Hello,

We sell science toys, and we want a walking robot in the shape of a praying mantis that children of eight and over fold from flat sheets themselves. They should build it without tools or glue, take it apart again, and see how its six legs move. We expect to sell 100,000 a year.

It is steered from a phone over Bluetooth Low Energy, on hard floors and short carpet, indoors and dry. It should reach 0.4 m/s and turn at will. In chase games it must be able to tag the robot in front by infrared light and notice when it is tagged from behind. We also want sound and lights.

A charge should give half an hour of mixed play, and recharging should take no more than an hour. Charging is from a micro-USB plug with a shell of 6.9 x 1.8 mm and a moulding of 11 x 7 mm. We want the robot to last for a hundred such half hours.

Ready to walk, it may weigh 90 g at most. It has to stay within 280 mm in length and 140 mm in width, with arms and legs in any position. The whole kit goes into a carton 50 mm deep inside.

It carries no load. It must pass EN 71 and EN IEC 62115, and a child must not be able to reach the cell, the wiring or the gears without a tool.

Please send us a design that we can take into production.

Regards

## Design

**What the legs and motors must do**

Six legs let the robot stand on three feet while the other three swing. I plan for 78 g, or 0.77 N. With two corner feet down on one side and the middle foot on the other, the middle foot takes about 0.42 N, because it stands closer in.

Speed comes from short, quick steps. A hundred half hours at 14 steps a second is about 2.6 million bends in every leg joint. That figure, more than strength, decides how the joints are made.

**Two motors instead of twelve**

A motor for each lift and each swing would mean twelve. At 2.5 g each they take 30 g of the 90 g before any gears. I use one motor a side, and unequal speeds steer the robot.

Each motor turns a crank of 2.4 mm throw, and the crank carries a long beam round in a circle without tilting it. Every leg is a lever between a fixed pivot and the beam, 7.5 mm apart, so the circle both lifts and swings it, by 18 degrees each way. Corner legs hang on fixed pivots outside the beam, and the middle leg on one inside it. The middle leg therefore always moves against its neighbours.

**Keeping the beam level**

A second crank at the rear would hold the beam level, but it needs its own bearings and a drive along the body. A single swinging link at each end allows only an arc. I put two links in series at each end, 7.5 mm long, with a 3.5 mm knuckle between them. A long bar ties the front and rear knuckles. This makes two parallelograms, one under the other, and the beam is free to go round but not to pitch.

**Forty hinges without pins**

The legs need 24 hinges and the end plates 16. Forty pins would be tedious for a child, and their play would be multiplied about four times at the feet. A crease in plastic wears out: 0.3 mm PET bent to a 1 mm radius strains by 0.15/1.15, or 13%, at its face.

So the chassis is a laminate of 0.1 mm woven polyester between two 0.3 mm PET skins. The skins stop 0.45 mm short of each hinge line and only the cloth bends. Parts that are folded once and stay folded are 0.6 mm PET. Skins and cloth are die-cut, which suits flat pieces at this volume, and are bonded into ten chassis pieces. The two long bars are plain folded sheet and need no cloth.

**Gearing down a 7 mm motor**

The middle leg sets the torque. Its foot is 36 mm from its fixed pivot, so the crank needs 0.42 N x 36/7.5 x 2.4 mm = 4.8 mN m.

A coreless motor of 7 x 16.6 mm gives 0.27 mN m at 39,450 rpm. Two stages, 13.6 to 1, would give at most 3.7 mN m, before any losses. Three stages (10:34, 10:34 and 9:36) make 46.2 to 1. At 70% efficiency that gives 8.7 mN m, and 15 mN m at the 0.8 A current limit. The crank turns 14.2 times a second.

End to end, two motors need 33 mm, and the belly is only 24 mm wide. They lie crosswise, one behind the other, each reaching past the middle. One frame of glass-filled nylon holds both motors, the gear pins and the common 2 mm axle, so moulding fixes all the centre distances. Acetal and nylon gears alternate along the train. The crank is keyed to the last gear by a flat and runs in a nylon bush in the wall.

**A closed core**

Gears, cell and board sit in an ABS base under a clear PC cover, held by two 2 x 14 mm screws from below. At this volume both are injection moulded. Four slides form the holes in the base's sides and ends. Walls are 1.1 to 1.7 mm, with draft; the thickest are those that the chassis is riveted to.

The board lies flat under the cover, so its lamps shine through. At nose and tail, a solid PC pod has a hollow cone with a 42 degree slope. Light from above meets it beyond PC's limit of about 39 degrees and is turned outward, nearly level. The emitter is at the nose and the receiver at the tail, which suits a chase.

**Supply and leads**

The cell is a 3.7 V, 0.34 Ah pouch, 8 mm thick, stuck to the belly floor on a foam pad, with free room above it to swell. Two motors at their limit, speaker and logic draw 1.9 A, and the cell can give 5.1 A. Motors and speaker have two leads each and the cell has three. They rise through notches in the board's edge to keyed plugs on top. No wire leaves the core. Motors, switch, screws, cell, speaker and connectors are bought.

**What the child folds and rivets**

Two-part nylon push rivets join the sheets, 31 in all. A fingernail pulls the pin back and the rivet comes out. The beam and the long bar have barbed tongues that snap into the end plates.

The order is: front end plate, side linkages with their legs, long bars from behind, rear end plate, then the mantis. The crank pin is plain, so a linkage slips on without a clip. The long bar then stands in the way and keeps it there. Thorax, head, arms and back are 0.4 mm PP, which folds cold. Head and arms turn stiffly on rivets in 2.9 mm holes. For service, two screws open the core.

**Check against the brief**

- Build without tools: to be tested. Rivets and snaps need none, but a child must fold 0.6 mm PET by hand; creases too stiff for that must be perforated.
- Take apart again: to be tested. The rivets pull out, but the barbed tongues have to be pinched free by hand.
- Mass, 90 g: to be weighed. The pieces as drawn come to about 78 g, without the board's chips, lamps and micro-USB socket.
- Length, 280 mm: met; 220 mm as posed, and under 250 mm with a claw straight ahead.
- Width, 140 mm: met; 107 mm standing, about 117 mm with opposite feet raised.
- Carton, 50 mm: met; the core is 38 mm deep and the sheets pack flat.
- Speed, 0.4 m/s: to be tested. A corner foot sweeps 17 mm, and the two sets of three feet each push once a turn, 14.2 times a second: 0.48 m/s without slip. The middle foot sweeps 20 mm, so some foot always scuffs. The body also bobs about 9 mm a step; above some 5 turns a second it can't fall that fast, and hops. If that costs too much speed, the throw must grow and the turns drop.
- Carpet and turning: to be tested.
- Half an hour: to be tested. A 7 mm pouch of 0.3 Ah would last 32 minutes at a mean of 2.1 W, with nothing spare for an ageing cell. The 8 mm one holds 1.26 Wh, which is 36 minutes, so it can lose 16% and still last half an hour. Before release the mean draw must be measured, and the cell must last half an hour at that draw even after what its maker's figures say it loses in a hundred charges. If it doesn't, it has to grow again; that adds mass, takes room above it and calls for more charging current to keep to the hour. At full speed, 3.8 W, it is about 20 minutes.
- Recharge in an hour: to be tested. 0.34 Ah at 0.48 A takes 43 minutes, plus the taper at the end; if that passes the hour, the current must rise, and the cell takes 0.68 A.
- Micro-USB plug: met for the opening, with a socket whose middle stands 1.3 mm over the board, as is usual. A tail opening 7.3 mm high and 11.2 mm wide near its top corners would leave a square-edged moulding only 0.1 mm each side. This one is 12.2 mm wide there, which leaves 0.6 mm each side. The window under it is stepped down by 0.4 mm, which makes the opening 8.1 mm high, with 0.6 mm free below the moulding and 0.5 mm above. The cost is tail wall: only 0.5 mm of it is left over the opening.
- A hundred half hours: to be tested, for the cloth hinges and even more for the brushed motors. These must run 50 hours, or give way to a longer-lived type.
- Phone control, tagging, sound and lights: planned for the board; range to be tested. Their chips and lamps and the micro-USB socket aren't in the model yet and must be placed.
- No access without a tool: not yet met. The screws keep fingers out, but the cover has open holes of 2.5 and 3 mm, and the larger opening for the plug, that need the standard's probes. Through the twelve 1.8 mm sound holes a pin reaches the cell, so they must be moved or baffled. EN 71 and EN IEC 62115: to be tested. Claw and antenna tips need the sharp-point test.
- 100,000 a year: moulding and die-cutting suit it; how to bond a million chassis pieces a year must be worked out.

Three points stay open. Nothing measures the crank angles, so the two sides drift in and out of the three-foot gait, and the robot rocks when they run in step; if that spoils its walk, each crank needs a sensor. The beam can twist several degrees in its end plates, which is why the crank pin stands 5.5 mm out of its boss. While the corner legs stand, the load lifts the barb on the web of the beam's front tongue out of its catch. A second barb on the flange catches sideways and has to hold the end plate on; whether it does so at full speed must still be tried; if not, it must be deeper than 0.7 mm.

design.py (build123d, millimetres) builds the pieces and their assembly, and ends with product, the parts list, where each made piece names the folder of its shop programs. Its other words: bodies: what moves as one, the first standing still; joins: how the copies of a body hold; joints: a tree, each at 0 in the pose drawn; flexible: thin and springy; stops: copies that meet at the end of a range; loops: pins that close a linkage; couples: gears, screws, belts and cables; followers: pushed along until they touch; cables: drawn only; order: each copy with the way it comes from, and how far; show: about six seconds of the product at work; yearly: how many are made in a year; spec: the ratings, loads, sizes and flows of such a product; drives: what moves each axis; balances: it walks, flies, swims or balances. Part 1 of 3:

FILE: design.py
"""A six-legged toy robot, folded from flat sheets round a closed drive core.

The head is toward -y and the robot's left toward +x. Heights are measured from the lift hinges of the hips.
"""

import math
from collections import defaultdict
from dataclasses import dataclass, replace
from functools import cache

from build123d import *


# ---- Sheets and rivets
SKIN, FABRIC = 0.3, 0.1  # the laminate: a woven polyester core, hot-bonded between two PET skins
FACE = FABRIC / 2 + SKIN  # from the laminate's middle to either face
SHEET = 2 * SKIN  # what is folded for good has both skins as one sheet, and a cover over the cloth
FOIL = 0.4  # the green sheets
NEUTRAL = 0.5  # where the neutral fibre of a fold lies, in thicknesses
HINGE_GAP = 0.45  # from a hinge line to the skins
HINGE_RADIUS, LOBE_RADIUS = 1.0, 0.3  # of the cloth in a hinge
LIFT_LAP, SWING_LAP, LOBE_LAP = 3.5, 6.0, 2.3  # how far the cloth runs on between the skins, from a hinge line
COVER_LAP = SWING_LAP + 0.15 - HINGE_GAP
RIVET_HOLE, PIVOT_HOLE = 3.0, 2.9  # arms and head turn stiffly on their rivets, in the smaller hole
RIVET_HEAD, RIVET_DOME, RIVET_PIN, RIVET_COLLAR, RIVET_SLOT = 5.6, 1.4, 1.6, (5.0, 0.4), 0.5
RIVET_SLEEVE, RIVET_FLARE, RIVET_LEGS, RIVET_TAIL = 2.98, 3.8, 1.4, 2.1  # as set; the sleeve goes in 2.8 across
SHORT_GRIP, LONG_GRIP = 1.25, 2.4
PLAY = 0.15  # round a tongue in its slot
BARB, TONGUE_TIP = 0.45, 1.5  # how far a barb stands out; how far its tongue stands out of the slot
FOIL_DASH, SHEET_DASH = (1.6, 0.3), (6.0, 0.6)  # length and width of the cuts that perforate a crease

# ---- Gait
THROW = 2.4  # of the cranks; the legs lift and swing 18 degrees each way
BRACKET_X, LEVER = 8.5, 7.5  # the middle leg's fixed pivot; from a fixed pivot to the beam
BEAM_X, HIP_X = BRACKET_X + LEVER, BRACKET_X + 2 * LEVER
MIDDLE_Y, HIP_PITCH = 2.0, 37.0  # the middle hip; from hip to hip
CRANK_Y, CRANK_Z = MIDDLE_Y - 25.0, 14.0
OUTER_DROP, INNER_DROP = 10.5, 12.0  # from the lift hinges down to a leg's plate
RISE = INNER_DROP - OUTER_DROP
REACH = math.sqrt(LEVER**2 + THROW**2 - RISE**2)  # between a leg's two swing hinges
LINK_WIDTH, LINK_NECK, LINK_SHOULDER, LINK_LIFT = 7.0, 1.9, (7.5, 6.5), 2.0
SWING_TOP, SWING_LENGTH = 2.4, 6.0  # a swing hinge starts so far under the lift hinge
TAB_WIDTH, TONGUE = 6.5, 3.0
TAB_MIDDLE = -HINGE_GAP - TAB_WIDTH / 2
INNER_RIVET, OUTER_RIVET = (-3.9, TAB_MIDDLE), (3.0, 0.5)  # on the leg: outward, aft
CUP_BACK, EAR_TIP, KNEE, KNEE_RADIUS = 6.3, 9.4, 9.0, 5.0
BLADE = {"corner": (31.0, 36), "middle": (29.0, 39)}  # flat length, and the bend at the knee that brings all feet level at mid stroke

# ---- End plates, long bars and beams
LOBE_Z, LOBE_PITCH = 15.5, 101.5  # height of the top hinges; from the front plate to the rear one
UPPER_LINK, KNUCKLE, LOWER_LINK = 7.5, 3.5, 7.5  # from hinge to hinge
LOBE_AFT, TAB_Z = 1.5, 1.5  # the lowest hinge at mid stroke; all links stay 18 degrees or more off the line of the bar
LOBE_IN, STRIP_X, LOBE_OUT = 1.5, 24.0, 27.5
STRIP_RIVET = (17.75, 4.0)
BAR_X, BAR_DROP = 19.75, 2.2  # the long bar's slot in a knuckle
BAR_HALF, BAR_END, BAR_TONGUE = 3.25, 2.75, 1.9
BAR_SLIT, BEAM_SLIT = 9.0, 7.5  # behind a tongue, so that its barbs give with 1% of strain
BEAM_FOLD, BEAM_FLANGE, BEAM_TONGUE = 2.2, 4.0, 2.0
FLANGE_BARB = 0.7  # on the front tongue; it catches sideways, and so holds while the stride lifts the web's barb out of its catch
CRANK_TAB_FOLD, CRANK_TAB_RIVET = -3.7, (-16.5, -0.7)
HIP_RIVET = {"front": 0.0, "rear": -3.7}  # aft of the hip
HIP_RIVET_Z, BRACKET_RIVET_Z = 19.8, 12.5
HIP_HALF, BRACKET_HALF, SEAT_PLAY = 4.5, 6.0, 0.05  # half widths of the tabs in their seats
NOTCH, NOTCHES = (0.8, 1.2), {"front": (3, -3), "rear": (3,), "bracket": (-3.8,), "strip": (12.5,)}  # half width and depth; from the tab's middle

# ---- Core
FLANGE_X, FLANGE_Y, DECK_Z, DECK = 26.0, 53.0, 23.0, 1.3
DECK_TOP = DECK_Z + DECK
SKIRT_X, SKIRT_Z, HIP_SEAT_Z = FLANGE_X - DECK, 17.0, 14.0
END_WALL = LONG_GRIP - 2 * FACE  # of all walls that the chassis is riveted to
LOBE_Y = {"front": -FLANGE_Y + END_WALL + FACE}
LOBE_Y["rear"] = LOBE_Y["front"] + LOBE_PITCH
HIP_Y = {"front": MIDDLE_Y - HIP_PITCH, "middle": MIDDLE_Y, "rear": MIDDLE_Y + HIP_PITCH}
WALL, DRAFT, RIB_DRAFT = 1.2, 1.0, 0.6
FLANGE_HOLE_X, FLANGE_HOLES, FLANGE_RING = 22.3, (-46.5, -19.5, 3.0, 26.0, 48.5), (5.2, 0.4)
BELLY_X, BAY_X = 12.2, 13.0  # half widths under the deck: gear block, cell bay
NOSE_Z, BELLY_Z, WAIST_Z, BAY_Z = 17.2, 0.5, 17.0, 6.0  # depths of the belly
NOSE_Y, BELLY_Y, WAIST_HALF, BAY_Y = -40.5, -31.5, 6.6, 37.5
BAY_FRONT, BAY_REAR = 12.2, 8.2  # half widths of the bay's flat face
BLOCK_X, BLOCK_LENGTH, BLOCK_PROUD = 8.2, 5.8, 1.2
RIB_Z = 9.5  # foot of the ribs that carry the brackets
SCREW_Y, SCREW_Z, SCREW_D, SCREW_LENGTH, SCREW_WELL = 41.5, 18.9, 2.0, 14.0, 4.5
BUTTON_Y, BUTTON_D = MIDDLE_Y, 4.0
BUTTON_Z, BUTTON_STEM, COLLAR_D, COLLAR_Z = 3.5, 4.25, 6.5, 11.0  # its face stands clear of the waist and the rivets there
BUTTON_SLACK, SWITCH_TRAVEL = 0.35, 0.25  # the slack keeps the switch open at all tolerances
BUTTON_STROKE = BUTTON_SLACK + SWITCH_TRAVEL
BOARD_X, BOARD_Y, BOARD_Z, BOARD = 12.5, 61.0, 25.7, 1.0
COVER_X, COVER_Y, COVER_TIP, COVER_WALL = 18.3, 63.5, 8.0, 1.1
COVER_Z, SHOULDER_Z, COVER_TOP = DECK_TOP + 0.1, 32.5, 37.0  # heights
LUG_Y, LUG_PITCH, LUGS, LUG_LENGTH, LUG_TOP, LUG_WALL = -29.5, 23.0, 4, 9.0, 34.5, 1.5
ROOF_HOLE_X, ROOF_HOLE = 12.5, 2.5
POD_X, POD_Y, POD_Z, POD_FLOOR = 6.8, 58.0, 16.0, 20.6  # the infrared pods at nose and tail
CONE_R, CONE_SLOPE = 4.1, 42  # PC reflects all light from 40 degrees on
PEG_D, PEG_AT = 1.6, (14.0, 49.8)  # on the deck, for the windows
PANEL_X, PANEL_STRAIGHT = 11.3, 4.7
PANEL_INSET = (0.2, 0.9)  # the belly panel's seam from the sides and ends of the bay's face
PANEL_FLOOR, PANEL_RIM = BAY_Z + 2.1, BAY_Z + 3.4
PAD = (15.0, 22.0, 2.0)
CELL, CELL_Y, CELL_Z = (20.0, 25.0, 8.0), 23.5, PANEL_FLOOR + PAD[2]  # an 802025 pouch, free to swell upward
SPEAKER_D, SPEAKER_H, SPEAKER_Y = 13.0, 2.8, 27.0  # under the board, on a ring of tape
SOUND_HOLE, SOUND_HOLES, SOUND_PITCH, SOUND_Y, SOUND_Z = 1.8, 6, 3.2, 12.0, 15.6  # in each side of the bay
SWITCH, SWITCH_H, PLUNGER_D, PLUNGER_H = 6.0, 2.3, 3.0, 0.8
WIRE, CELL_WIRE, LOOP_RADIUS, CELL_BEND, MOTOR_LEADS = 0.5, 0.9, 1.9, 3.1, 4.0  # diameters, bends, and how far apart a motor's leads leave it
# JST side-entry connectors: pins, pitch, width, depth and height of the socket, x of its mouth
CONNECTOR = {"small": (2, 1.0, 4.0, 4.25, 2.9, 7.0), "cell": (3, 2.0, 7.9, 7.6, 4.8, 5.7)}
PLUG_OUT, RISER_X = 2.0, 10.3  # how far a plug stands out of its socket; where the leads come up through the board
SOCKETS = {"left motor": ("small", -1, -9.0), "right motor": ("small", 1, -34.0), "speaker": ("small", -1, 27.0), "cell": ("cell", 1, 13.0)}  # side, y

# ---- Drive: three spur stages a side
MOTOR_D, MOTOR_LENGTH, MOTOR_SHAFT, MOTOR_BOSS, MOTOR_FACE = 7.0, 16.6, 1.0, (2.4, 0.5), 7.7
MOTOR_RPM, MOTOR_TORQUE, EFFICIENCY = 39450, 0.00027, 0.7  # N m
MOTOR_LIMIT, MOTOR_IDLE, MOTOR_CONSTANT = 0.8, 0.095, 0.00067  # amperes at which the bridge chops, and with no load; N m an ampere
FAST_STAGE, LAST_STAGE = (0.3, 10, 34), (0.4, 9, 36)  # module, teeth of pinion and wheel
PRESSURE_ANGLE, SHIFT, BACKLASH = 20, 0.4, 0.06
RATIO = (FAST_STAGE[2] / FAST_STAGE[1]) ** 2 * LAST_STAGE[2] / LAST_STAGE[1]
TRAIN = {1: (36, -56, -82), -1: (-142, 116, 94)}  # from the crank to each next axis, upward from straight aft
# Where the steps of each gear lie, outward from the middle plane
PINION_X, FIRST_X = (8.45, 10.25), (6.3, 8.85, 10.05, 10.45)
SECOND_X, OUTPUT_X = (3.9, 7.1, 8.4, 10.45), (1.8, 4.3, 6.7, 10.05)
GEAR_PIN, GEAR_PIN_LENGTH, GEAR_PIN_X, AXLE, AXLE_LENGTH = 1.0, 10.0, 0.4, 2.0, 8.0
PIN_KNURL, AXLE_KNURL, SHAFT_KNURL = 3.0, 3.0, 1.6  # lengths
KNURL = 0.035  # the ridges stand 0.1 proud and cut their own seats; they are drawn lower
RUNNING, PIN_TIGHT, GLUE_GAP, JOURNAL_PLAY = 0.1, 0.01, 0.05, 0.2  # on the diameter
FRAME_PLATE, SLEEVE_D, SLEEVE_X, SLEEVE_LIP, LEAD_IN = 1.6, 9.0, 2.9, (4.4, 0.8), 0.3  # the gear frame and its motor seats
JOURNAL, STUB_FLAT, STUB_X, HUB_D = 4.6, 1.7, 8.5, 6.4  # the crank's keyed shaft and its socket
BUSH_D, BUSH_FLANGE, BUSH_X = 6.4, 7.4, (10.2, 10.8, 12.1)
CRANK_SCREW, CRANK_SCREW_LENGTH, CRANK_SCREW_X, CRANK_SCREW_WELL = 1.4, 6.0, 10.6, 2.8
CRANK_D, CRANK_X, CRANK_PIN, CRANK_BOSS = 10.4, (10.55, 12.35, 13.45, 14.1, 19.6), 1.8, 3.2  # the pin ends over the long bar

# ---- Mantis
LAP_GAP = 0.05  # between sheets that lie on each other
SHELL_AT, SHELL_PITCH, SHELL_RIVET, SHELL_POINT = (-29.0, 45.5), -4, 28.8, 45  # the crown over the rivets
SHELL_APEX, SHELL_FAN, SHELL_BEND, SHELL_FOLDS, SHELL_RADIUS = 67, 3.6, 9.0, 6, 14.0  # the bow is a fan of soft folds
THORAX_AT, THORAX_PITCH = (-65.0, 24.0), 44  # the foot of the breast
FLANK, SIDE, ROOF, ROOF_LAP, CROOK = 43, 55, 76, 8, 30  # folds of the thorax, degrees
SHOULDER = (18.0, -29.0)  # its rivet, in the thorax's flat
NECK, NECK_GAP = (-95.0, 62.5), 0.38  # the head's rivet
HEAD_AT, HEAD_LEAN = (-114.5, 40.5), -8  # the chin
BROW, CHIN, CHEEK = 5.0, 7.1, 68
JOWL_AT, JOWL_SLANT, JOWL = 14.7, -52, 71
JAW = 35
EYE_Y, EYE_BAND, EYE_TABS, EYE_BARB = 11.0, 3.0, {1: 3.7, -1: 1.5}, 0.4
ARM_SPIN, ELBOW, ELBOW_SLANT = 140, 157, 49.5  # degrees
OUTER_FLARE, COXA_FLARE, COXA_SLANT = 54, 62, 20
SHOULDER_HOLE, CLAW_HOLE, CLAW_SLANT = (-33.5, 8.7), (59.5, 7.0), 64
BACK_RADIUS, RIDGE_RADIUS = 0.6, 0.8
NECK_SPRING, BACK_SPRING = 15, 25  # degrees that the neck leaves and the arms' back folds would spring open; their rivets hold them
NECK_RANGE = [-13, 62]  # the head meets the thorax both ways
SHOULDER_RANGE = [-49, 12]  # from the back shell to the eyes


# ======== Die-cut blanks and their folds


def sin(degrees):
    return math.sin(math.radians(degrees))


def cos(degrees):
    return math.cos(math.radians(degrees))


def outline(corners):
    """A flat face through corners (x, y) or (x, y, corner radius)."""
    points = [Vector(c[:2]) for c in corners]
    runs, edges = [], []
    for k, (corner, p) in enumerate(zip(corners, points)):
        back, on = (points[k - 1] - p).normalized(), (points[(k + 1) % len(points)] - p).normalized()
        r, half = corner[2] if len(corner) > 2 else 0, back.get_angle(on) / 2
        lead = r * cos(half) / sin(half)
        runs.append((p + back * lead, p + (back + on).normalized() * (r / sin(half) - r), p + on * lead) if r else (p,))
    for run, following in zip(runs, runs[1:] + runs[:1]):
        edges += [Edge.make_three_point_arc(*run)] if len(run) > 1 else []
        edges += [Edge.make_line(run[-1], following[0])] if (run[-1] - following[0]).length > 1e-6 else []
    face = Face(Wire(edges))
    return face if face.normal_at().Z > 0 else -face


def flipped(corners):
    return [(-c[0], *c[1:]) for c in reversed(corners)]


def both_sides(corners):
    """A symmetric outline from its right half."""
    return [*corners, *flipped([c for c in corners if c[0]])]


def slot(x0, x1, y0, y1, r=0):
    return [(x0, y0, r), (x1, y0, r), (x1, y1, r), (x0, y1, r)]


@dataclass
class Fold:
    """A crease from start to end. What lies left of it rises by angle, or sinks if that is negative, round an inside radius."""

    start: tuple
    end: tuple
    angle: float
    thickness: float
    radius: float
    free: float = 0  # how much further it is bent than it sits
    uncut: tuple = ()  # if it is perforated: how much of each end is left whole

    @property
    def dashes(self):
        """The cuts that perforate it, each (x0, x1, y0, y1) in its frame."""
        if not self.uncut:
            return []
        length, wide = FOIL_DASH if self.thickness == FOIL else SHEET_DASH
        run = math.dist(self.start, self.end) - sum(self.uncut) - length
        gaps = round(run / (2 * length))
        starts = [self.uncut[0] + run * k / gaps for k in range(gaps + 1)]
        return [(x, x + length, (self.width - wide) / 2, (self.width + wide) / 2) for x in starts]

    @property
    def width(self):
        return allowance(self.angle, self.thickness, self.radius)

    @property
    def frame(self):
        """X along the edge where the fold begins, Y across it."""
        return Plane(self.start, x_dir=Vector(self.end) - Vector(self.start), z_dir=(0, 0, 1)).location * Pos(0, -self.width / 2)

    @property
    def pivot(self):
        return self.radius + self.thickness if self.angle > 0 else -self.radius

    def turn(self, share=1.0):
        """Where the flat goes that lies so far through the fold."""
        rolled = Pos(0, 0, self.pivot) * Rot(self.angle * share, 0, 0) * Pos(0, -self.width * share, -self.pivot)
        return self.frame * rolled * self.frame.inverse()

    def mirrored(self):
        return replace(self, start=(-self.end[0], self.end[1]), end=(-self.start[0], self.start[1]), uncut=self.uncut[::-1])


def allowance(angle, thickness, radius):
    return math.radians(abs(angle)) * (radius + NEUTRAL * thickness)


def setback(angle, thickness, radius):
    """From the sharp corner that a fold rounds off to the fold's middle line."""
    return (radius + NEUTRAL * thickness) * math.tan(math.radians(abs(angle)) / 2) - allowance(angle, thickness, radius) / 2


@dataclass
class Blank:
    """What the die cuts: outline, rivet holes (x, y) or (x, y, d), and windows. The panel round base stays flat."""

    thickness: float
    corners: list
    holes: tuple = ()
    windows: tuple = ()
    folds: tuple = ()
    base: tuple = (0, 0)

    @property
    def drilled(self):
        return [(*hole, RIVET_HOLE)[:3] for hole in self.holes]

    def handed(self, side):
        if side > 0:
            return self
        return Blank(
            self.thickness,
            flipped(self.corners),
            flipped(self.holes),
            [flipped(w) for w in self.windows],
            [f.mirrored() for f in self.folds],
            (-self.base[0], self.base[1]),
        )


def bend(strip, fold):
    """One strip of a blank, taken round its fold."""
    strip, shares, spans = fold.frame.inverse() * strip, [k / 6 for k in range(7)], []
    for share in shares:
        y = fold.width * min(max(share, 1e-3), 1 - 1e-3)
        box = (Edge.make_line((-500, y), (500, y)) & strip).bounding_box()
        spans.append((box.min.X, box.max.X))
    axis = Axis((0, 0, fold.pivot), (math.copysign(1, fold.angle), 0, 0))

    def section(x0, x1, share, more=0):
        corners = [(x0, 0, -more), (x1, 0, -more), (x1, 0, fold.thickness + more), (x0, 0, fold.thickness + more)]
        return Wire.make_polygon(corners).rotate(axis, abs(fold.angle) * share)

    if all(math.dist(span, spans[0]) < 1e-3 for span in spans):
        bent = Solid.revolve(Face(section(*spans[0], 0)), abs(fold.angle), axis)
    else:
        bent = Solid.make_loft([section(*span, share) for span, share in zip(spans, shares)])
    cuts = [
        Solid.revolve(Face(section(x0, x1, y0 / fold.width, 0.1)), abs(fold.angle) * (y1 - y0) / fold.width, axis)
        for x0, x1, y0, y1 in fold.dashes
    ]
    return fold.frame * (bent.cut(*cuts).solid() if cuts else bent)


def folded(blank):
    """The blank cut, and folded panel by panel from its base."""
    with BuildSketch() as flat:
        add(outline(blank.corners))
        for x, y, d in blank.drilled:
            with Locations((x, y)):
                Circle(d / 2, mode=Mode.SUBTRACT)
        for window in blank.windows:
            add(outline(window), mode=Mode.SUBTRACT)
    zones = [(fold, fold.frame * outline(slot(0, math.dist(fold.start, fold.end), 0, fold.width))) for fold in blank.folds]
    panels = (flat.sketch - [zone for _, zone in zones] if zones else flat.sketch).faces()
    todo, solids = [(min(panels, key=lambda panel: panel.distance_to(Vector(blank.base))), Location())], []
    while todo:
        panel, place = todo.pop()
        solids.append(place * Solid.extrude(panel, (0, 0, blank.thickness)))
        for fold, zone in [pair for pair in zones if pair[1].distance_to(panel) < 1e-5]:
            zones = [pair for pair in zones if pair[0] is not fold]
            solids += [place * bend(strip, fold) for strip in (flat.sketch & zone).faces()]
            others = [other for other in panels if not other.is_same(panel) and zone.distance_to(other) < 1e-5]
            todo += [(other, place * fold.turn() if (fold.frame.inverse() * other).center().Y > 0 else place) for other in others]
    with BuildPart() as part:
        add(solids[0].fuse(*solids[1:], tol=0.005) if len(solids) > 1 else solids[0], clean=False)
    return part.part


def sheet_fold(start, end, angle, radius=SHEET, uncut=()):
    return Fold(start, end, angle, SHEET, radius, uncut=uncut)


def cloth_fold(start, end, angle, radius):
    """A hinge of the cloth, whose two panels would meet in the line from start to end. The one on its right stays flat."""
    shift = (Vector(end) - Vector(start)).normalized().cross(Vector(0, 0, 1)) * setback(angle, FABRIC, radius)
    return Fold(*((x + shift.X, y + shift.Y) for x, y in (start, end)), angle, FABRIC, radius)


QUARTER, HALF_TURN = allowance(90, SHEET, SHEET), allowance(180, SHEET, SHEET)




def leg_angles(aft, up):
    """Lift and swing of a leg whose outer pivot lies so far aft of and above its inner one."""
    swing = math.degrees(math.asin(aft / REACH))
    return math.degrees(math.atan2(up, LEVER) + math.atan2(RISE, REACH * cos(swing))), swing


def leg_pose(kind):
    return leg_angles(THROW if kind == "middle" else -THROW, 0)


def lobe_angles(aft, up):
    """How far the upper and the lower link of an end plate's lobe are turned aft from hanging straight."""
    dy, down = LOBE_AFT + aft, LOBE_Z - KNUCKLE - TAB_Z - up
    span = math.hypot(dy, down)
    opening = [math.acos((span**2 + a**2 - b**2) / (2 * span * a)) for a, b in ((UPPER_LINK, LOWER_LINK), (LOWER_LINK, UPPER_LINK))]
    return math.degrees(math.atan2(dy, down) + opening[0]), math.degrees(math.atan2(dy, down) - opening[1])


# ======== Legs. Upright panels are drawn with x aft and y up from their pivot, legs with x outward and y aft.


def link_corners(drop):
    """A link between a lift hinge along its top and a swing hinge down its back."""
    foot = LINK_LIFT - drop
    return [
        (-LINK_SHOULDER[0], -HINGE_GAP), (-LINK_SHOULDER[0], -LINK_NECK), (-LINK_WIDTH, -SWING_TOP),
        (-LINK_WIDTH, foot + 4, 1), (-3, foot, 1), (-HINGE_GAP, foot), (-HINGE_GAP, -LINK_NECK),
        (LINK_SHOULDER[1], -LINK_NECK, 0.5), (LINK_SHOULDER[1], -HINGE_GAP),
    ]


def outer_link_blank():
    return Blank(SKIN, link_corners(OUTER_DROP), base=(-3, -3))


def inner_link_blank():
    return Blank(SKIN, link_corners(INNER_DROP), base=(-3, -3)).handed(-1)


def leg_hinge_blank(pivot, hand):
    """One cloth runs through a link and both its hinges. All twelve are one blank; a "hip" stands still, a "drive" is on the beam."""
    lift, swing = leg_pose("middle" if pivot == "hip" else "corner")
    half, foot = LINK_SHOULDER[1], -SWING_TOP - SWING_LENGTH
    corners = [
        (half, -LINK_NECK, 0.5), (half, LIFT_LAP - 1.5), (half - 1.5, LIFT_LAP), (1.5 - half, LIFT_LAP), (-half, LIFT_LAP - 1.5),
        (-half, foot + 4, 1), (-3, foot, 1), (SWING_LAP, foot, 0.5), (SWING_LAP, -SWING_TOP, 0.5), (-HINGE_GAP, -SWING_TOP),
        (-HINGE_GAP, -LINK_NECK),
    ]
    folds = [
        cloth_fold((-half - 1, 0), (half + 1, 0), lift, HINGE_RADIUS),
        cloth_fold((0, 0.2 - SWING_TOP), (0, foot - 1), swing, HINGE_RADIUS),
    ]
    return Blank(FABRIC, corners, folds=folds, base=(-3, -3)).handed(hand)


def hinge_cover_blank():
    """The skin that shuts the cloth in on a leg's wall or a drive tab."""
    return Blank(SKIN, slot(-COVER_LAP / 2, COVER_LAP / 2, -SWING_LENGTH / 2, SWING_LENGTH / 2, 0.5))


def notched(kind, middle, top):
    """The notches in a tab's top edge, from +x to -x. They take the keys of its own seat only."""
    half, depth = NOTCH
    return [(middle + x + dx, *rest) for x in NOTCHES[kind] for dx, *rest in ((half, top), (0, top - depth, 0.4), (-half, top))]


def hip_tab_blank(end):
    """It lies between the cheeks of its seat, with its top edge under the deck."""
    top, at, (front, back) = DECK_Z - SEAT_PLAY, HIP_RIVET[end], LINK_SHOULDER
    waist = [(at - HIP_HALF, 10, 3)] if end == "front" else [(at - HIP_HALF, 5)]
    corners = [
        (-front, HINGE_GAP), (back, HINGE_GAP), (back, LIFT_LAP - 1.4, 1), (at + HIP_HALF, 10, 3), (at + HIP_HALF, top),
        *notched(end, at, top), (at - HIP_HALF, top), *waist, (-front, LIFT_LAP - 1.4, 1),
    ]
    return Blank(SKIN, corners, [(at, HIP_RIVET_Z)], base=(at, 8))


def bracket_blank():
    top, (back, front) = WAIST_Z - SEAT_PLAY, LINK_SHOULDER
    corners = [
        (-front, HINGE_GAP), (back, HINGE_GAP), (back, LIFT_LAP - 1.4), (BRACKET_HALF, LIFT_LAP), (BRACKET_HALF, top, 0.5),
        *notched("bracket", 0, top), (-BRACKET_HALF, top, 0.5), (-BRACKET_HALF, LIFT_LAP), (-front, LIFT_LAP - 1.4),
    ]
    return Blank(SKIN, corners, [(0, BRACKET_RIVET_Z)], base=(0, 6))


def drive_tab_blank():
    """The upright takes the leg's tongue, and the flap folds under the leg's plate."""
    start = -INNER_DROP - 0.05
    end = start - QUARTER
    rivet = end - (REACH + INNER_RIVET[0] - FABRIC / 2 - 2 * SHEET)
    half, window = TAB_WIDTH / 2, TONGUE / 2 + PLAY
    corners = [(-half, -SWING_TOP, 0.5), (-half, rivet - half, 0.8), (half, rivet - half, 0.8), (half, -SWING_TOP, 0.5)]
    fold = sheet_fold((half + 1, start - QUARTER / 2), (-half - 1, start - QUARTER / 2), 90)
    return Blank(SHEET, corners, [(0, rivet)], [slot(-window, window, end - 0.2, start + 0.3)], [fold], (0, -5))


def leg_blank(kind, side):
    """Plate and blade. Two walls fold up into a corner that carries the swing hinge, and a rivet holds its ear on the plate."""
    length, knee = BLADE[kind]
    wall_start = FABRIC / 2 - SHEET
    wall_end, floor = wall_start + QUARTER, CUP_BACK + QUARTER
    edge, top, ear_start = wall_end + CUP_BACK - HINGE_GAP, floor + OUTER_DROP - SWING_TOP - SHEET, floor + SHEET + 0.02
    ear_end = ear_start - QUARTER
    ear_hole = (wall_end + CUP_BACK - OUTER_RIVET[1], ear_end - (OUTER_RIVET[0] - FABRIC / 2 - 2 * SHEET))
    tongue = [
        (-6.7, TAB_MIDDLE + TONGUE / 2),
        (-9.4, TAB_MIDDLE + TONGUE / 2, 1),
        (-9.4, TAB_MIDDLE - TONGUE / 2, 1),
        (-6.7, TAB_MIDDLE - TONGUE / 2),
    ]
    blade = [
        (-6.7, -6.8, 0.5), (-1, -6.5, 4), (4, -4.5, 2), (8, -5.5), (length, -3.3, 1.8), (length, 2.2, 1.8),
        (16.5, 1.5, 20), (11.5, 2.5), (10, 2.0), (5.6, 2.0, 1), (1.0, 6.0), (-0.9, 6.0),
    ]
    # A gusset runs through the ear's fold up to the wall, and closes the ring round its hole
    ear = [
        (-0.9, ear_start + 0.3), (wall_end + 0.6, ear_start + 0.3), (wall_end + 0.6, ear_end - 0.4), (5.8, 2.6, 1),
        (EAR_TIP, 2.6, 1.5), (EAR_TIP, ear_end - 0.1, 1), (edge, ear_start + 0.1),
    ]
    walls = [(edge, top), (-1.2, top), (-6.2, floor + 0.5), (-6.2, 5.2), (-4, 4.4, 2), (-4, 1.0, 2), (-6.7, 0.2, 0.5)]
    folds = [
        sheet_fold((-7, CUP_BACK + QUARTER / 2), (-0.6, CUP_BACK + QUARTER / 2), 90),
        sheet_fold((wall_start + QUARTER / 2, top + 1), (wall_start + QUARTER / 2, ear_start + 0.1), 90),
        sheet_fold((EAR_TIP + 0.5, ear_start - QUARTER / 2), (wall_end + 0.3, ear_start - QUARTER / 2), -90),
        sheet_fold((KNEE + 1.2, 2.55), (KNEE + 1.2, -7), -knee, KNEE_RADIUS),
    ]
    return Blank(SHEET, tongue + blade + ear + walls, [INNER_RIVET, OUTER_RIVET, ear_hole], folds=folds, base=(0, -2)).handed(side)


# ======== Beam of the side linkage, and long bar

BEAM_FRONT = LOBE_Y["front"] + LOBE_AFT - MIDDLE_Y
BEAM_REAR = BEAM_FRONT + LOBE_PITCH


def prong(face, way, root, shoulder, barb, inner, slit):
    """Half of a tongue that goes through a panel whose near face is at face: from its shoulder round its tip into the slit.

    The steep back of the barb wedges the panel against the shoulder, so that the joint has no end play.
    """
    behind, out = face + way * 2 * FACE, math.copysign(1, shoulder - root)
    catch = [(behind - way * 0.05, root), (behind + way * 0.1, root + out * barb), (behind + way * 0.4, root + out * barb)]
    return [
        (face - way * 0.02, shoulder), (face - way * 0.02, root), *(catch if barb else [(behind + way * 0.4, root)]),
        (behind + way * TONGUE_TIP, root - out * 0.3, 0.4), (behind + way * TONGUE_TIP, inner, 0.3), (face - way * slit, inner),
    ]


def beam_blank(side):
    """An angle with a scalloped flange; the crank tab folds up from its lower edge, and its plain eye slips over the crank pin."""
    flange = BEAM_FOLD + QUARTER
    front, rear = BEAM_FRONT + FACE, BEAM_REAR - FACE
    back = CRANK_TAB_FOLD - HALF_TURN
    pin, rivet = (CRANK_Y - MIDDLE_Y, back - (CRANK_Z - CRANK_TAB_FOLD)), (CRANK_TAB_RIVET[0], back - (CRANK_TAB_RIVET[1] - CRANK_TAB_FOLD))
    crank_tab = [
        (-28.5, HINGE_GAP, 2), (-25.5, -2), (-25.5, back - 0.5), (pin[0] - 2.9, pin[1] - 2.8, 2.4),
        (pin[0] + 1.7, pin[1] - 2.8, 2.4), (-10.5, back - 2.5, 1), (-10.5, -2), (-8.5, HINGE_GAP),
    ]
    belly = [(9, HINGE_GAP, 3), (19, -6, 12), (29, HINGE_GAP, 3)]
    lower = [prong(face, way, HINGE_GAP + BARB, HINGE_GAP, BARB, BEAM_FOLD - 0.05, BEAM_SLIT) for face, way in ((front, -1), (rear, 1))]
    upper = [
        prong(face, way, flange + BEAM_TONGUE, flange + BEAM_FLANGE, barb, flange + 0.05, BEAM_SLIT)
        for face, way, barb in ((rear, 1, 0), (front, -1, FLANGE_BARB))
    ]
    corners = [*lower[0][::-1], *crank_tab, *belly, *lower[1], *upper[0][::-1], *upper[1]]
    # Windows for the wavy slit
    scallops = [
        [(x - half, flange + 0.6), (x + half, flange + 0.6), (x + half, flange + 1.1), (x, flange + 3, 3 * half), (x - half, flange + 1.1)]
        for x, half in ((-32.5, 8.5), (0, 14), (31.5, 8.5))
    ]
    folds = [
        sheet_fold((front - 5, BEAM_FOLD + QUARTER / 2), (rear + 5, BEAM_FOLD + QUARTER / 2), 90),
        sheet_fold((-9.5, CRANK_TAB_FOLD - HALF_TURN / 2), (-26.5, CRANK_TAB_FOLD - HALF_TURN / 2), -180),
    ]
    return Blank(SHEET, corners, [CRANK_TAB_RIVET, rivet, (*pin, CRANK_PIN + JOURNAL_PLAY)], scallops, folds, (19, -1)).handed(side)


def beam_cover_blank():
    """The inner skin of a beam's web. It rises in a wave at each leg, and the crank tab's rivet goes through it."""
    half, end, x = LINK_SHOULDER[1] + 0.1, HIP_PITCH + LINK_SHOULDER[1] + 0.1, CRANK_TAB_RIVET[0]
    wave = ((half, BEAM_FOLD), (half - 2, LIFT_LAP + 0.9, 3), (2 - half, LIFT_LAP + 0.9, 3), (-half, BEAM_FOLD))
    ear = [(x - 3.5, HINGE_GAP), (x - 3, CRANK_TAB_FOLD + 0.2, 1.5), (x + 3, CRANK_TAB_FOLD + 0.2, 1.5), (x + 3.5, HINGE_GAP)]
    waves = [(hip + dx, *rest) for hip in (HIP_PITCH, 0, -HIP_PITCH) for dx, *rest in wave]
    return Blank(SKIN, [(-end, HINGE_GAP), *ear, (end, HINGE_GAP), *waves], [CRANK_TAB_RIVET], base=(0, 2))


def bar_blank():
    """A V that keeps the knuckles of both end plates in step."""
    front, rear = FACE, LOBE_PITCH - FACE
    ends = [prong(face, way, BAR_TONGUE, BAR_END, BARB, QUARTER / 2 + 0.05, BAR_SLIT) for face, way in ((front, -1), (rear, 1))]
    edge = [*ends[0][::-1], (front + 13, BAR_END), (front + 13, BAR_HALF), (rear - 13, BAR_HALF), (rear - 13, BAR_END), *ends[1]]
    corners = [*((c[0], -c[1], *c[2:]) for c in edge), *edge[::-1]]
    return Blank(SHEET, corners, folds=[sheet_fold((front - 5, 0), (rear + 5, 0), 90, uncut=(22, 22))], base=(50, -2))


# ======== End plates. Their panels are drawn with x outward and y down from their upper hinge.

BOSS_IN, BOSS_OUT = BAR_X - 4.5, BAR_X + 4
CUT_IN, CUT_OUT, CUT_DEPTH = BEAM_X - 2.5, BEAM_X + 7, 4.2


def end_strip_blank():
    top = DECK_Z - SEAT_PLAY - LOBE_Z
    edge = [(STRIP_X, top, 0.5), *notched("strip", 0, top), (-STRIP_X, top, 0.5), (-STRIP_X, HINGE_GAP), (STRIP_X, HINGE_GAP)]
    return Blank(SKIN, [(c[0], -c[1], *c[2:]) for c in edge], [(side * STRIP_RIVET[0], -STRIP_RIVET[1]) for side in (1, -1)], base=(0, -4))


def upper_link_blank():
    end = UPPER_LINK - HINGE_GAP
    notch = [(BOSS_OUT, end), (BOSS_OUT - 1.5, end - 1.5), (BOSS_IN + 1.5, end - 1.5), (BOSS_IN, end)]
    return Blank(
        SKIN,
        [
            (LOBE_IN, HINGE_GAP), (STRIP_X, HINGE_GAP), (STRIP_X, end - 1.5, 1), (LOBE_OUT, end - 0.8, 0.5),
            (LOBE_OUT, end), *notch, (LOBE_IN, end),
        ],
        base=(8, 4),
    )


def knuckle_blank():
    top, foot = HINGE_GAP, KNUCKLE - HINGE_GAP
    crown = [(BAR_X - 3.5, top), (BAR_X - 2, -1), (BAR_X + 2, -1), (BAR_X + 3.5, top)]
    chin = [(BAR_X + 3.5, foot), (BAR_X + 1.5, 5), (BAR_X - 1.5, 5), (BAR_X - 3.5, foot)]
    arm, inside, outside = BAR_TONGUE - QUARTER / 2 + PLAY, SHEET - PLAY, 2 * SHEET + PLAY
    vee = both_sides([
        (0, outside / sin(45), outside),
        ((outside + arm) * sin(45), (outside - arm) * sin(45)),
        ((inside + arm) * sin(45), (inside - arm) * sin(45)),
        (0, inside / sin(45), inside),
    ])
    corners = [(LOBE_IN, top), *crown, (LOBE_OUT, top), (LOBE_OUT, foot), *chin, (LOBE_IN, foot)]
    return Blank(SKIN, corners, windows=[[(BAR_X + c[0], BAR_DROP + c[1], *c[2:]) for c in vee]], base=(8, 2))


def lower_link_blank():
    top, end = HINGE_GAP, LOWER_LINK - HINGE_GAP
    notch = [(BOSS_IN, top), (BOSS_IN + 2, top + 1.5), (BOSS_OUT - 2, top + 1.5), (BOSS_OUT, top)]
    arch = [(CUT_OUT, end), (CUT_OUT, LOWER_LINK - CUT_DEPTH, 1.5), (CUT_IN, LOWER_LINK - CUT_DEPTH, 1.5), (CUT_IN, end)]
    return Blank(
        SKIN, [(LOBE_IN, top), *notch, (LOBE_OUT, top), (LOBE_OUT, end), *arch, (4.5, end), (4.5, 5.5, 1), (LOBE_IN, 2, 1)], base=(8, 4)
    )


def end_tab_blank():
    tongue = [(CUT_IN + 0.7, HINGE_GAP), (CUT_IN + 0.7, 0.9 - CUT_DEPTH, 1), (CUT_OUT - 0.7, 0.9 - CUT_DEPTH, 1), (CUT_OUT - 0.7, HINGE_GAP)]
    x0, y0 = BEAM_X + FABRIC / 2 - PLAY, TAB_Z - BEAM_FOLD - 2 * SHEET - PLAY
    x1, y1, wide = x0 + 2 * SHEET + BEAM_TONGUE + 2 * PLAY, TAB_Z - HINGE_GAP - BARB + PLAY, SHEET + 2 * PLAY
    angle = [(x0, y0, 2 * SHEET + PLAY), (x1, y0), (x1, y0 + wide), (x0 + wide, y0 + wide, SHEET - PLAY), (x0 + wide, y1), (x0, y1)]
    return Blank(
        SKIN,
        [(4.5, HINGE_GAP), *tongue, (LOBE_OUT, HINGE_GAP), (LOBE_OUT, LOBE_LAP + 0.2, 0.3), (BEAM_X + 1, 5.5, 8), (4.5, LOBE_LAP + 0.2, 0.3)],
        windows=[angle],
        base=(9, 2),
    )


def lobe_turns():
    upper, lower = lobe_angles(THROW, 0)
    return upper, -upper, lower, -lower


def lobe_hinge_blank(link, side):
    """One cloth runs through the "upper" or "lower" link, to its outline, and on across both its hinges."""
    short = KNUCKLE / 2 - 0.1
    skin, length, laps, angle = {
        "upper": (upper_link_blank(), UPPER_LINK, (LOBE_LAP, short), lobe_turns()[0]),
        "lower": (lower_link_blank(), LOWER_LINK, (short, LOBE_LAP), lobe_turns()[2]),
    }[link]
    carried, corners = {HINGE_GAP: -laps[0], length - HINGE_GAP: length + laps[1]}, []
    for a, b in zip(skin.corners, skin.corners[1:] + skin.corners[:1]):
        corners += [a, (a[0], carried[a[1]]), (b[0], carried[b[1]])] if a[1] == b[1] and a[1] in carried else [a]
    folds = [
        cloth_fold((LOBE_OUT + 1, 0), (0, 0), angle, LOBE_RADIUS),
        cloth_fold((0, length), (LOBE_OUT + 1, length), -angle, LOBE_RADIUS),
    ]
    return Blank(FABRIC, corners, folds=folds, base=skin.base).handed(side)


# ======== Core

UP = (Align.CENTER, Align.CENTER, Align.MIN)
DOWN = (Align.CENTER, Align.CENTER, Align.MAX)
REAR_WALL = LOBE_Y["rear"] - FACE - END_WALL
WAIST = (MIDDLE_Y - WAIST_HALF, MIDDLE_Y + WAIST_HALF)
BAY_START = WAIST[1] + 2


def facet(point, lean, heading):
    """A plane through point whose outside leans so far from straight up, toward a heading measured from +x."""
    normal = Vector(sin(lean) * cos(heading), sin(lean) * sin(heading), cos(lean))
    return Plane(point, x_dir=(-sin(heading), cos(heading), 0), z_dir=normal)


def across(plane, x=1, y=1):
    """A plane's mirror image."""
    return Plane((plane.origin.X * x, plane.origin.Y * y, plane.origin.Z), z_dir=(plane.z_dir.X * x, plane.z_dir.Y * y, plane.z_dir.Z))


def faceted(planes, inset, low, high):
    """What lies between two heights, and at least inset behind all planes."""
    with BuildPart(mode=Mode.PRIVATE) as part:
        with Locations((0, 0, low)):
            Box(200, 200, high - low, align=UP)
        for plane in planes:
            split(bisect_by=plane.offset(-inset), keep=Keep.BOTTOM)
    return part.part


def drafted(face, z0, z1, draft=RIB_DRAFT):
    """A face drawn from height z0 to z1, narrowing as it goes."""
    face = Pos(0, 0, z0) * (face if z1 > z0 else -face)
    return Solid.extrude_taper(face, (0, 0, z1 - z0), draft)


def disc(d, x=0, y=0):
    return Face(Wire.make_circle(d / 2, Plane((x, y, 0))))


def shrunk(corners, inset):
    """An anticlockwise outline moved inward; its rounded corners are convex."""
    points, moved = [Vector(c[:2]) for c in corners], []
    for k, (corner, p) in enumerate(zip(corners, points)):
        a, b = (Vector(0, 0, 1).cross(run).normalized() for run in (p - points[k - 1], points[(k + 1) % len(points)] - p))
        q = p + (a + b) * (inset / (1 + a.dot(b)))
        moved.append((q.X, q.Y, max(corner[2] - inset, 0) if len(corner) > 2 else 0))
    return moved


def bay_facets():
    """The two side bevels of the cell bay, then its front and rear slope."""
    heading = math.degrees(math.atan2(BAY_FRONT - BAY_REAR, BAY_Y - BAY_START))
    bevel = facet((BAY_FRONT, BAY_START, BAY_Z), 135, heading)
    slopes = [Plane((0, y, BAY_Z), z_dir=(0, *normal)) for y, normal in ((BAY_START, (-2, -1.8)), (BAY_Y, (4, -2.5)))]
    return [bevel, across(bevel, -1), *slopes]


@cache
def belly(inset=0):
    """The belly housing's outside, or with inset the room in it."""
    top, lean = DECK_TOP + 5, (WAIST_Z - BELLY_Z) * sin(DRAFT)
    plan = both_sides([
        (8, LOBE_Y["front"] + 2.2), (BELLY_X, NOSE_Y + 2.5), (BELLY_X, WAIST[0] + 1), (BAY_X, WAIST[1] - 1),
        (BAY_X, BAY_Y - 2), (7.3, REAR_WALL + 1),
    ])
    profile = [
        (-FLANGE_Y, top), (-FLANGE_Y, NOSE_Z), (NOSE_Y, NOSE_Z), (NOSE_Y + 1.8, 6, 14), (BELLY_Y, BELLY_Z),
        (WAIST[0] - lean, BELLY_Z), (WAIST[0], WAIST_Z), (WAIST[1], WAIST_Z), (WAIST[1] + 0.2, BAY_Z + 2),
        (BAY_START, BAY_Z), (BAY_Y, BAY_Z), (BAY_Y + 2.5, BAY_Z + 4), (REAR_WALL + 0.5, NOSE_Z), (FLANGE_Y, NOSE_Z),
        (FLANGE_Y, top),
    ]
    block = [
        (WAIST[0] - BLOCK_LENGTH - 1, BELLY_Z + 3),
        (WAIST[0] - BLOCK_LENGTH + 0.4, BELLY_Z - BLOCK_PROUD, 2.4),
        (WAIST[0] - 0.5, BELLY_Z - BLOCK_PROUD),
        (WAIST[0] - 0.4, BELLY_Z + 3),
    ]
    bay = Solid.make_box(2 * FLANGE_X, FLANGE_Y, DECK_TOP, Plane((-FLANGE_X, MIDDLE_Y, 0)))
    with BuildPart(mode=Mode.PRIVATE) as part:
        add(drafted(outline(shrunk(plan, inset)), DECK_TOP if inset else DECK_Z, -1, DRAFT))
        extrude(Plane.YZ * outline(shrunk(profile, inset)), amount=BAY_X + 1, both=True, mode=Mode.INTERSECT)
        for bevel in bay_facets()[:2]:
            add(bay.split(bevel.offset(-inset), Keep.TOP), mode=Mode.SUBTRACT)
        extrude(Plane.YZ * outline(shrunk(block, inset)), amount=BLOCK_X - inset, both=True)
    return part.part


def panel_face(grow=0):
    """The opening that the belly panel fills."""
    sides, ends = (inset - grow for inset in PANEL_INSET)
    front = [(PANEL_X + grow, BAY_START + ends), (PANEL_X + grow, BAY_START + PANEL_STRAIGHT)]
    return outline(both_sides([*front, (BAY_REAR - sides + 0.1, BAY_Y - ends)]))


@cache
def screw_wells(wall=0):
    """The two wells for the screws, or with a wall the tubes round them."""
    wells = [drafted(disc(SCREW_WELL + 2 * wall, 0, y), BAY_Z, SCREW_Z + 1.4 * wall, 0.5) for y in (-SCREW_Y, SCREW_Y)]
    return wells + [drafted(disc(SCREW_D + 0.45 + 2 * wall, 0, y), SCREW_Z, BOARD_Z, RIB_DRAFT) for y in (-SCREW_Y, SCREW_Y)]


def button_guide():
    return drafted(disc(BUTTON_STEM + 0.28, 0, BUTTON_Y), WAIST_Z + WALL, COLLAR_Z, 0.5)


def seats():
    """Where the hip tabs and brackets lie: (kind, x of the seat, y, half width, top, foot, height of the rivet)."""
    hips = [(end, HIP_X - FACE, HIP_Y[end] + at, HIP_HALF, DECK_Z, HIP_SEAT_Z, HIP_RIVET_Z) for end, at in HIP_RIVET.items()]
    return [*hips, ("bracket", BRACKET_X - FACE, MIDDLE_Y, BRACKET_HALF, WAIST_Z, RIB_Z, BRACKET_RIVET_Z)]


def side_holes():
    """Holes that side cores form from the left: (y, z, diameter, the x where the hole ends)."""
    rivets = [(y, z, RIVET_HOLE, x - END_WALL - 0.4) for _, x, y, *_, z in seats()]
    sound = [(SOUND_Y + k * SOUND_PITCH, SOUND_Z, SOUND_HOLE, BAY_X - 2.5) for k in range(SOUND_HOLES)]
    return [*rivets, *sound, (CRANK_Y, CRANK_Z, BUSH_D + RUNNING, BELLY_X - 2)]


def end_holes():
    """Holes for the end plates' rivets: (x, z, the y of the wall's middle)."""
    return [(side * STRIP_RIVET[0], LOBE_Z + STRIP_RIVET[1], y + END_WALL / 2) for side in (1, -1) for y in (-FLANGE_Y, REAR_WALL)]


@cache
def make_core_base():
    skirt = (DECK_Z - SKIRT_Z) * sin(RIB_DRAFT)
    with BuildPart() as part:
        add(drafted(outline(slot(-FLANGE_X, FLANGE_X, -FLANGE_Y, FLANGE_Y)), DECK_TOP, SKIRT_Z - 0.4))
        add(
            drafted(outline(slot(-SKIRT_X - skirt, SKIRT_X + skirt, END_WALL - FLANGE_Y - skirt, FLANGE_Y + 5)), SKIRT_Z - 0.4, DECK_Z),
            mode=Mode.SUBTRACT,
        )
        with Locations((0, END_WALL, SKIRT_Z)):
            Box(2 * FLANGE_X + 2, 2 * FLANGE_Y, 1, align=DOWN, mode=Mode.SUBTRACT)
        add(drafted(outline(slot(-20.8, 20.8, REAR_WALL, REAR_WALL + END_WALL)), DECK_Z, SKIRT_Z - 0.4))
        for side in (1, -1):
            chin = [(POD_X + 0.3, -FLANGE_Y + 1), (POD_X + 0.3, -FLANGE_Y - 2), (11.2, -FLANGE_Y - 2), (13.8, -FLANGE_Y + 1)]
            add(drafted(outline(chin if side > 0 else flipped(chin)), DECK_TOP, DECK_Z))
        add(belly())
        for kind, x, y, half, top, foot, _ in seats():  # each a wall between two cheeks, open outward, with keys for the notches
            block = slot(x - END_WALL - 0.06, x + 1.9, y - half - WALL, y + half + WALL)
            pocket = slot(x, x + 3.5, y - half - SEAT_PLAY, y + half + SEAT_PLAY)
            for side in (1, -1):
                add(drafted(outline(block if side > 0 else flipped(block)), top, foot, 0.5))
                add(drafted(outline(pocket if side > 0 else flipped(pocket)), top, foot - 0.1, -0.5), mode=Mode.SUBTRACT)
                for at in NOTCHES[kind]:
                    key = both_sides([(0.25, -0.75), (NOTCH[0] - SEAT_PLAY, 0)])
                    extrude(Plane.YZ.offset(side * (x - 0.1)) * Pos(y + at, top) * outline(key), amount=1.3, dir=(side, 0, 0))
        add(drafted(disc(COLLAR_D, 0, BUTTON_Y), WAIST_Z, COLLAR_Z))
        add([drafted(disc(FLANGE_RING[0], side * FLANGE_HOLE_X, y), DECK_Z, DECK_Z - FLANGE_RING[1]) for side in (1, -1) for y in FLANGE_HOLES[1:-1]])
        add([drafted(disc(PEG_D, x * PEG_AT[0], y * PEG_AT[1]), DECK_TOP, DECK_TOP + 2, 2) for x in (1, -1) for y in (1, -1)])
        add(belly(WALL), mode=Mode.SUBTRACT)
        for tube in screw_wells(WALL - 0.1):
            add(tube & (belly() + Solid.make_box(20, 2 * FLANGE_Y, 5, Plane((-10, -FLANGE_Y, DECK_Z)))))
        add(screw_wells(), mode=Mode.SUBTRACT)
        for side in (1, -1):  # ledges for the board, guides for the gear frame and the cover
            for corners, z0, z1 in (
                (slot(11.9, 13, -36, 34), DECK_TOP, BOARD_Z),
                (slot(FRAME_PLATE / 2 + 0.1, FRAME_PLATE / 2 + 1.1, -25, -17), BELLY_Z + WALL, BELLY_Z + 4),
                *((slot(15.8, COVER_X - COVER_WALL - 0.2, y - 3, y + 3), DECK_TOP, BOARD_Z) for y in (-SCREW_Y, SCREW_Y - 14)),
            ):
                add(drafted(outline(corners if side > 0 else flipped(corners)), z0, z1))
        for side in (1, -1):  # ribs that key the bushes
            rib = slot(BUSH_X[0], BELLY_X - WALL, CRANK_Y - 1.8, CRANK_Y + 1.8)
            add(drafted(outline(rib if side > 0 else flipped(rib)), BELLY_Z + WALL, CRANK_Z - BUSH_D / 2 - RUNNING))
        add(drafted(panel_face(), BAY_Z + 2 * WALL, BAY_Z - 0.1), mode=Mode.SUBTRACT)
        add(button_guide(), mode=Mode.SUBTRACT)
        with Locations(*[(side * FLANGE_HOLE_X, y, DECK_TOP) for side in (1, -1) for y in FLANGE_HOLES]):
            Cylinder(RIVET_HOLE / 2, DECK + FLANGE_RING[1], align=DOWN, mode=Mode.SUBTRACT)
        for side in (1, -1):
            for y, z, d, end in side_holes():
                with Locations(Plane((side * end, y, z), z_dir=(side, 0, 0))):
                    Cylinder(d / 2, FLANGE_X, align=UP, mode=Mode.SUBTRACT)
        for x, z, y in end_holes():
            with Locations(Plane((x, y, z), z_dir=(0, 1, 0))):
                Cylinder(RIVET_HOLE / 2, END_WALL + 0.2, mode=Mode.SUBTRACT)
    return part.part

@cache
def make_belly_panel():
    """A shallow tub. Dropped in from inside, it centres itself on the bay's four slopes and is cemented to them; the cell lies on its flat floor."""
    inside, outside = CELL[0] / 2 + 0.3, BAY_X - WALL - 0.4
    with BuildPart() as part:
        add(faceted(bay_facets(), WALL + GLUE_GAP, BAY_Z + WALL + GLUE_GAP, PANEL_RIM))
        add(drafted(outline(slot(-outside, outside, BAY_START, BAY_Y + 0.4)), PANEL_RIM, BAY_Z), mode=Mode.INTERSECT)
        add(drafted(panel_face(-0.12), PANEL_FLOOR - 0.3, BAY_Z))
        hollow = faceted(bay_facets(), PANEL_FLOOR - BAY_Z + 0.3, PANEL_FLOOR, PANEL_RIM)
        add(hollow & drafted(outline(slot(-inside, inside, BAY_START + WALL, FLANGE_Y)), PANEL_RIM, BAY_Z), mode=Mode.SUBTRACT)
        for y in (CELL_Y - 9, CELL_Y + 2.4):  # fences that place the cell
            fence = slot(inside, outside, y - 1, y + 1)
            add([drafted(outline(corners), PANEL_RIM, CELL_Z + 2.5) for corners in (fence, flipped(fence))])
    return part.part


def cover_facets():
    corner = math.degrees(math.atan2(COVER_X - COVER_TIP, COVER_Y - FLANGE_Y))
    rims = [((COVER_X, 0), 0, 83, 21), ((COVER_X, FLANGE_Y), corner, 80, 30), ((0, COVER_Y), 90, 80, 30)]
    planes = []
    for (x, y), heading, steep, shallow in rims:
        inward = (SHOULDER_Z - COVER_Z) * cos(steep) / sin(steep)
        planes += [
            facet((x, y, COVER_Z), steep, heading),
            facet((x - inward * cos(heading), y - inward * sin(heading), SHOULDER_Z), shallow, heading),
        ]
    return [across(plane, x, y) for plane in planes for x in (1, -1) for y in (1, -1)]


@cache
def cover_body(inset=0):
    return faceted(cover_facets(), inset, COVER_Z - (inset > 0), COVER_TOP - inset)


def lug_seat(k=0):
    """The sloping face of a left lug, at its rivet hole."""
    return Plane(Pos(0, k * LUG_PITCH) * shell_rivet()).offset(-FOIL - 2 * LAP_GAP)


@cache
def lugs(inset=0):
    """The eight hoods that shells are riveted to, or with inset the rooms under them."""
    y0, y1 = LUG_Y - LUG_LENGTH / 2, LUG_Y + LUG_LENGTH / 2
    planes = [lug_seat(), facet((FLANGE_X, 0, COVER_Z), 88, 0), facet((0, y1, COVER_Z), 88, 90), facet((0, y0, COVER_Z), 88, -90)]
    inner = facet((COVER_X + 0.1, 0, COVER_Z), 88, 180).offset(inset) if inset else facet((COVER_X - 1.8, 0, SHOULDER_Z), 88, 180)
    hood = faceted([*planes, inner], inset, COVER_Z - (inset > 0), LUG_TOP - inset)
    return [Pos(0, k * LUG_PITCH) * shape for k in range(LUGS) for shape in (hood, hood.mirror(Plane.YZ))]


def lug_holes(core=False):
    """Square, and square to the face, so that a rivet's legs catch all round. The mould's halves meet across each, corner to corner; core: the part of it that the core forms."""
    seat = lug_seat()
    face = Plane(seat.origin, x_dir=Vector(0, 0, 1).cross(seat.z_dir), z_dir=seat.z_dir)
    half = RIVET_HOLE / 2
    section = [(-half, -LUG_WALL), (half, -LUG_WALL), (half, 0)] + ([] if core else [(-half, 0)])
    hole = face.location * Solid.extrude(Plane.YZ.offset(-half) * outline(section), (RIVET_HOLE, 0, 0))
    return [Pos(0, k * LUG_PITCH) * shape for k in range(LUGS) for shape in (hole, hole.mirror(Plane.YZ))]


def socket_notch():
    """Takes a micro-USB plug: shell 6.9 x 1.8, moulding 11 x 7 with square edges"""
    return Plane.XZ.offset(3 - COVER_Y) * outline(both_sides([(6.3, COVER_Z - 1), (6.1, BOARD_Z + BOARD + 5.3, 0.5)]))


@cache
def make_core_cover():
    board_top = BOARD_Z + BOARD
    with BuildPart() as part:
        add(cover_body())
        roof = faceted(cover_facets()[4:8], -0.4, SHOULDER_Z + 0.4, COVER_TOP + 0.4)
        for k in range(LUGS + 1):
            y = LUG_Y + k * LUG_PITCH - LUG_LENGTH / 2 - 9 * (k == LUGS)
            chevron = both_sides([(0, y - 3), (3, y - 3), (16.5, y + 1), (16.5, y + 2), (3, y - 2), (0, y - 2)])
            add(roof & Solid.extrude(Pos(0, 0, SHOULDER_Z) * outline([c for c in chevron if c[0]]), (0, 0, 6)))
        add(lugs())
        add([cover_body(COVER_WALL), *lugs(LUG_WALL)], mode=Mode.SUBTRACT)
        add([drafted(disc(d, 0, y), COVER_TOP - 1, board_top) for y, d in ((-SCREW_Y, 4.1), (SCREW_Y, 4.1), (BUTTON_Y, 1.8))])
        add([drafted(disc(0.85 * SCREW_D, 0, y), board_top, COVER_TOP - 1.1, 0.5) for y in (-SCREW_Y, SCREW_Y)], mode=Mode.SUBTRACT)
        with Locations(*[(side * ROOF_HOLE_X, LUG_Y + k * LUG_PITCH, SHOULDER_Z - 1) for side in (1, -1) for k in range(LUGS)]):
            Cylinder(ROOF_HOLE / 2, 5, align=UP, mode=Mode.SUBTRACT)
        add(lug_holes(), mode=Mode.SUBTRACT)
        extrude(socket_notch(), amount=4, dir=(0, 1, 0), mode=Mode.SUBTRACT)
    return part.part


@cache
def make_infrared_window():
    """Set on two pegs and cemented to the deck. Its pod is solid above a hollow cone, which turns the nose's emitter outward and gathers level light for the tail's receiver."""
    gap, depth = COVER_WALL + 0.5, CONE_R * sin(CONE_SLOPE) / cos(CONE_SLOPE)
    plate = both_sides([(COVER_X - gap, PEG_AT[1] - 2.3, 1), (COVER_X - gap, FLANGE_Y - 0.7), (COVER_TIP - 0.7, COVER_Y - gap)])
    room = both_sides([(4.5, POD_Y - 3.1, 1), (4.5, POD_Y + 3, 2)])
    with BuildPart() as part:
        extrude(Pos(0, 0, DECK_TOP) * outline(plate), amount=BOARD_Z - DECK_TOP - 0.1)
        add(drafted(outline(both_sides([(POD_X, FLANGE_Y + 0.2, 0.5), (POD_X - 0.3, COVER_Y, POD_X - 0.6)])), DECK_TOP, POD_Z, 1.5))
        add(drafted(outline(room), BOARD_Z, POD_FLOOR, 1), mode=Mode.SUBTRACT)
        with Locations((0, POD_Y, POD_Z)):
            Cone(CONE_R, 0.05 * CONE_R, 0.95 * depth, align=UP, mode=Mode.SUBTRACT)
        with Locations((0, COVER_Y - gap, DECK_TOP)):  # a step, 0.4 deep, that clears the charging plug's moulding
            Box(2 * POD_X, 2 * gap, 0.8, align=(Align.CENTER, Align.MIN, Align.CENTER), mode=Mode.SUBTRACT)
        with Locations(*[(side * PEG_AT[0], PEG_AT[1], DECK_TOP) for side in (1, -1)]):
            Cylinder(PEG_D / 2 + 0.12, BOARD_Z - DECK_TOP, align=UP, mode=Mode.SUBTRACT)
    return part.part


@cache
def make_button():
    """It hangs on its flange under the switch, guided by the base's collar; a post of the cover backs the board above."""
    top, face = BOARD_Z - SWITCH_H - PLUNGER_H - BUTTON_SLACK - WAIST_Z, BUTTON_Z - WAIST_Z
    with BuildPart() as part:
        with BuildSketch(Plane.XZ):
            add(
                outline([
                    (0, face), (BUTTON_D / 2, face, 0.5), (BUTTON_STEM / 2, WALL), (3, WALL), (3, WALL + 1),
                    (2.2, WALL + 1), (2.1, top), (1.15, top), (1.05, top - 6), (0, top - 6),
                ])
            )
        revolve(axis=Axis.Z)
    return part.part


def board_corners():
    """Its edges are notched where the leads come up to their sockets."""
    edges = {}
    for side in (1, -1):
        notches = []
        for kind, y in sorted(((kind, y) for kind, at, y in SOCKETS.values() if at == side), key=lambda socket: socket[1]):
            half, floor = CONNECTOR[kind][2] / 2 + 1.5 * (kind == "small"), CONNECTOR[kind][5] + PLUG_OUT - 0.5
            notches += [(BOARD_X, y - half, 0.5), (floor, y - half, 1), (floor, y + half, 1), (BOARD_X, y + half, 0.5)]
        edges[side] = [(6.8, -BOARD_Y, 1), (BOARD_X, 5.8 - BOARD_Y, 1), *notches, (BOARD_X, BOARD_Y - 5.8, 1), (6.8, BOARD_Y, 1)]
    return edges[1] + flipped(edges[-1])


@cache
def make_board():
    with BuildPart() as part:
        with BuildSketch():
            add(outline(board_corners()))
            with Locations((0, -SCREW_Y), (0, SCREW_Y)):
                Circle(SCREW_D / 2 + 0.1, mode=Mode.SUBTRACT)
        extrude(amount=BOARD)
    return part.part


@cache
def make_cell_pad():
    with BuildPart() as part:
        with BuildSketch():
            RectangleRounded(*PAD[:2], 1)
        extrude(amount=PAD[2])
    return part.part


# ======== Drive. Gears are drawn with z outward from the robot's middle plane.


def centres(stage):
    return stage[0] * (stage[1] + stage[2]) / 2


def train(side):
    """y and z of the crank, the second gear, the first gear and the motor."""
    points = [(CRANK_Y, CRANK_Z)]
    for stage, angle in zip((LAST_STAGE, FAST_STAGE, FAST_STAGE), TRAIN[side]):
        points.append((points[-1][0] + centres(stage) * cos(angle), points[-1][1] + centres(stage) * sin(angle)))
    return points
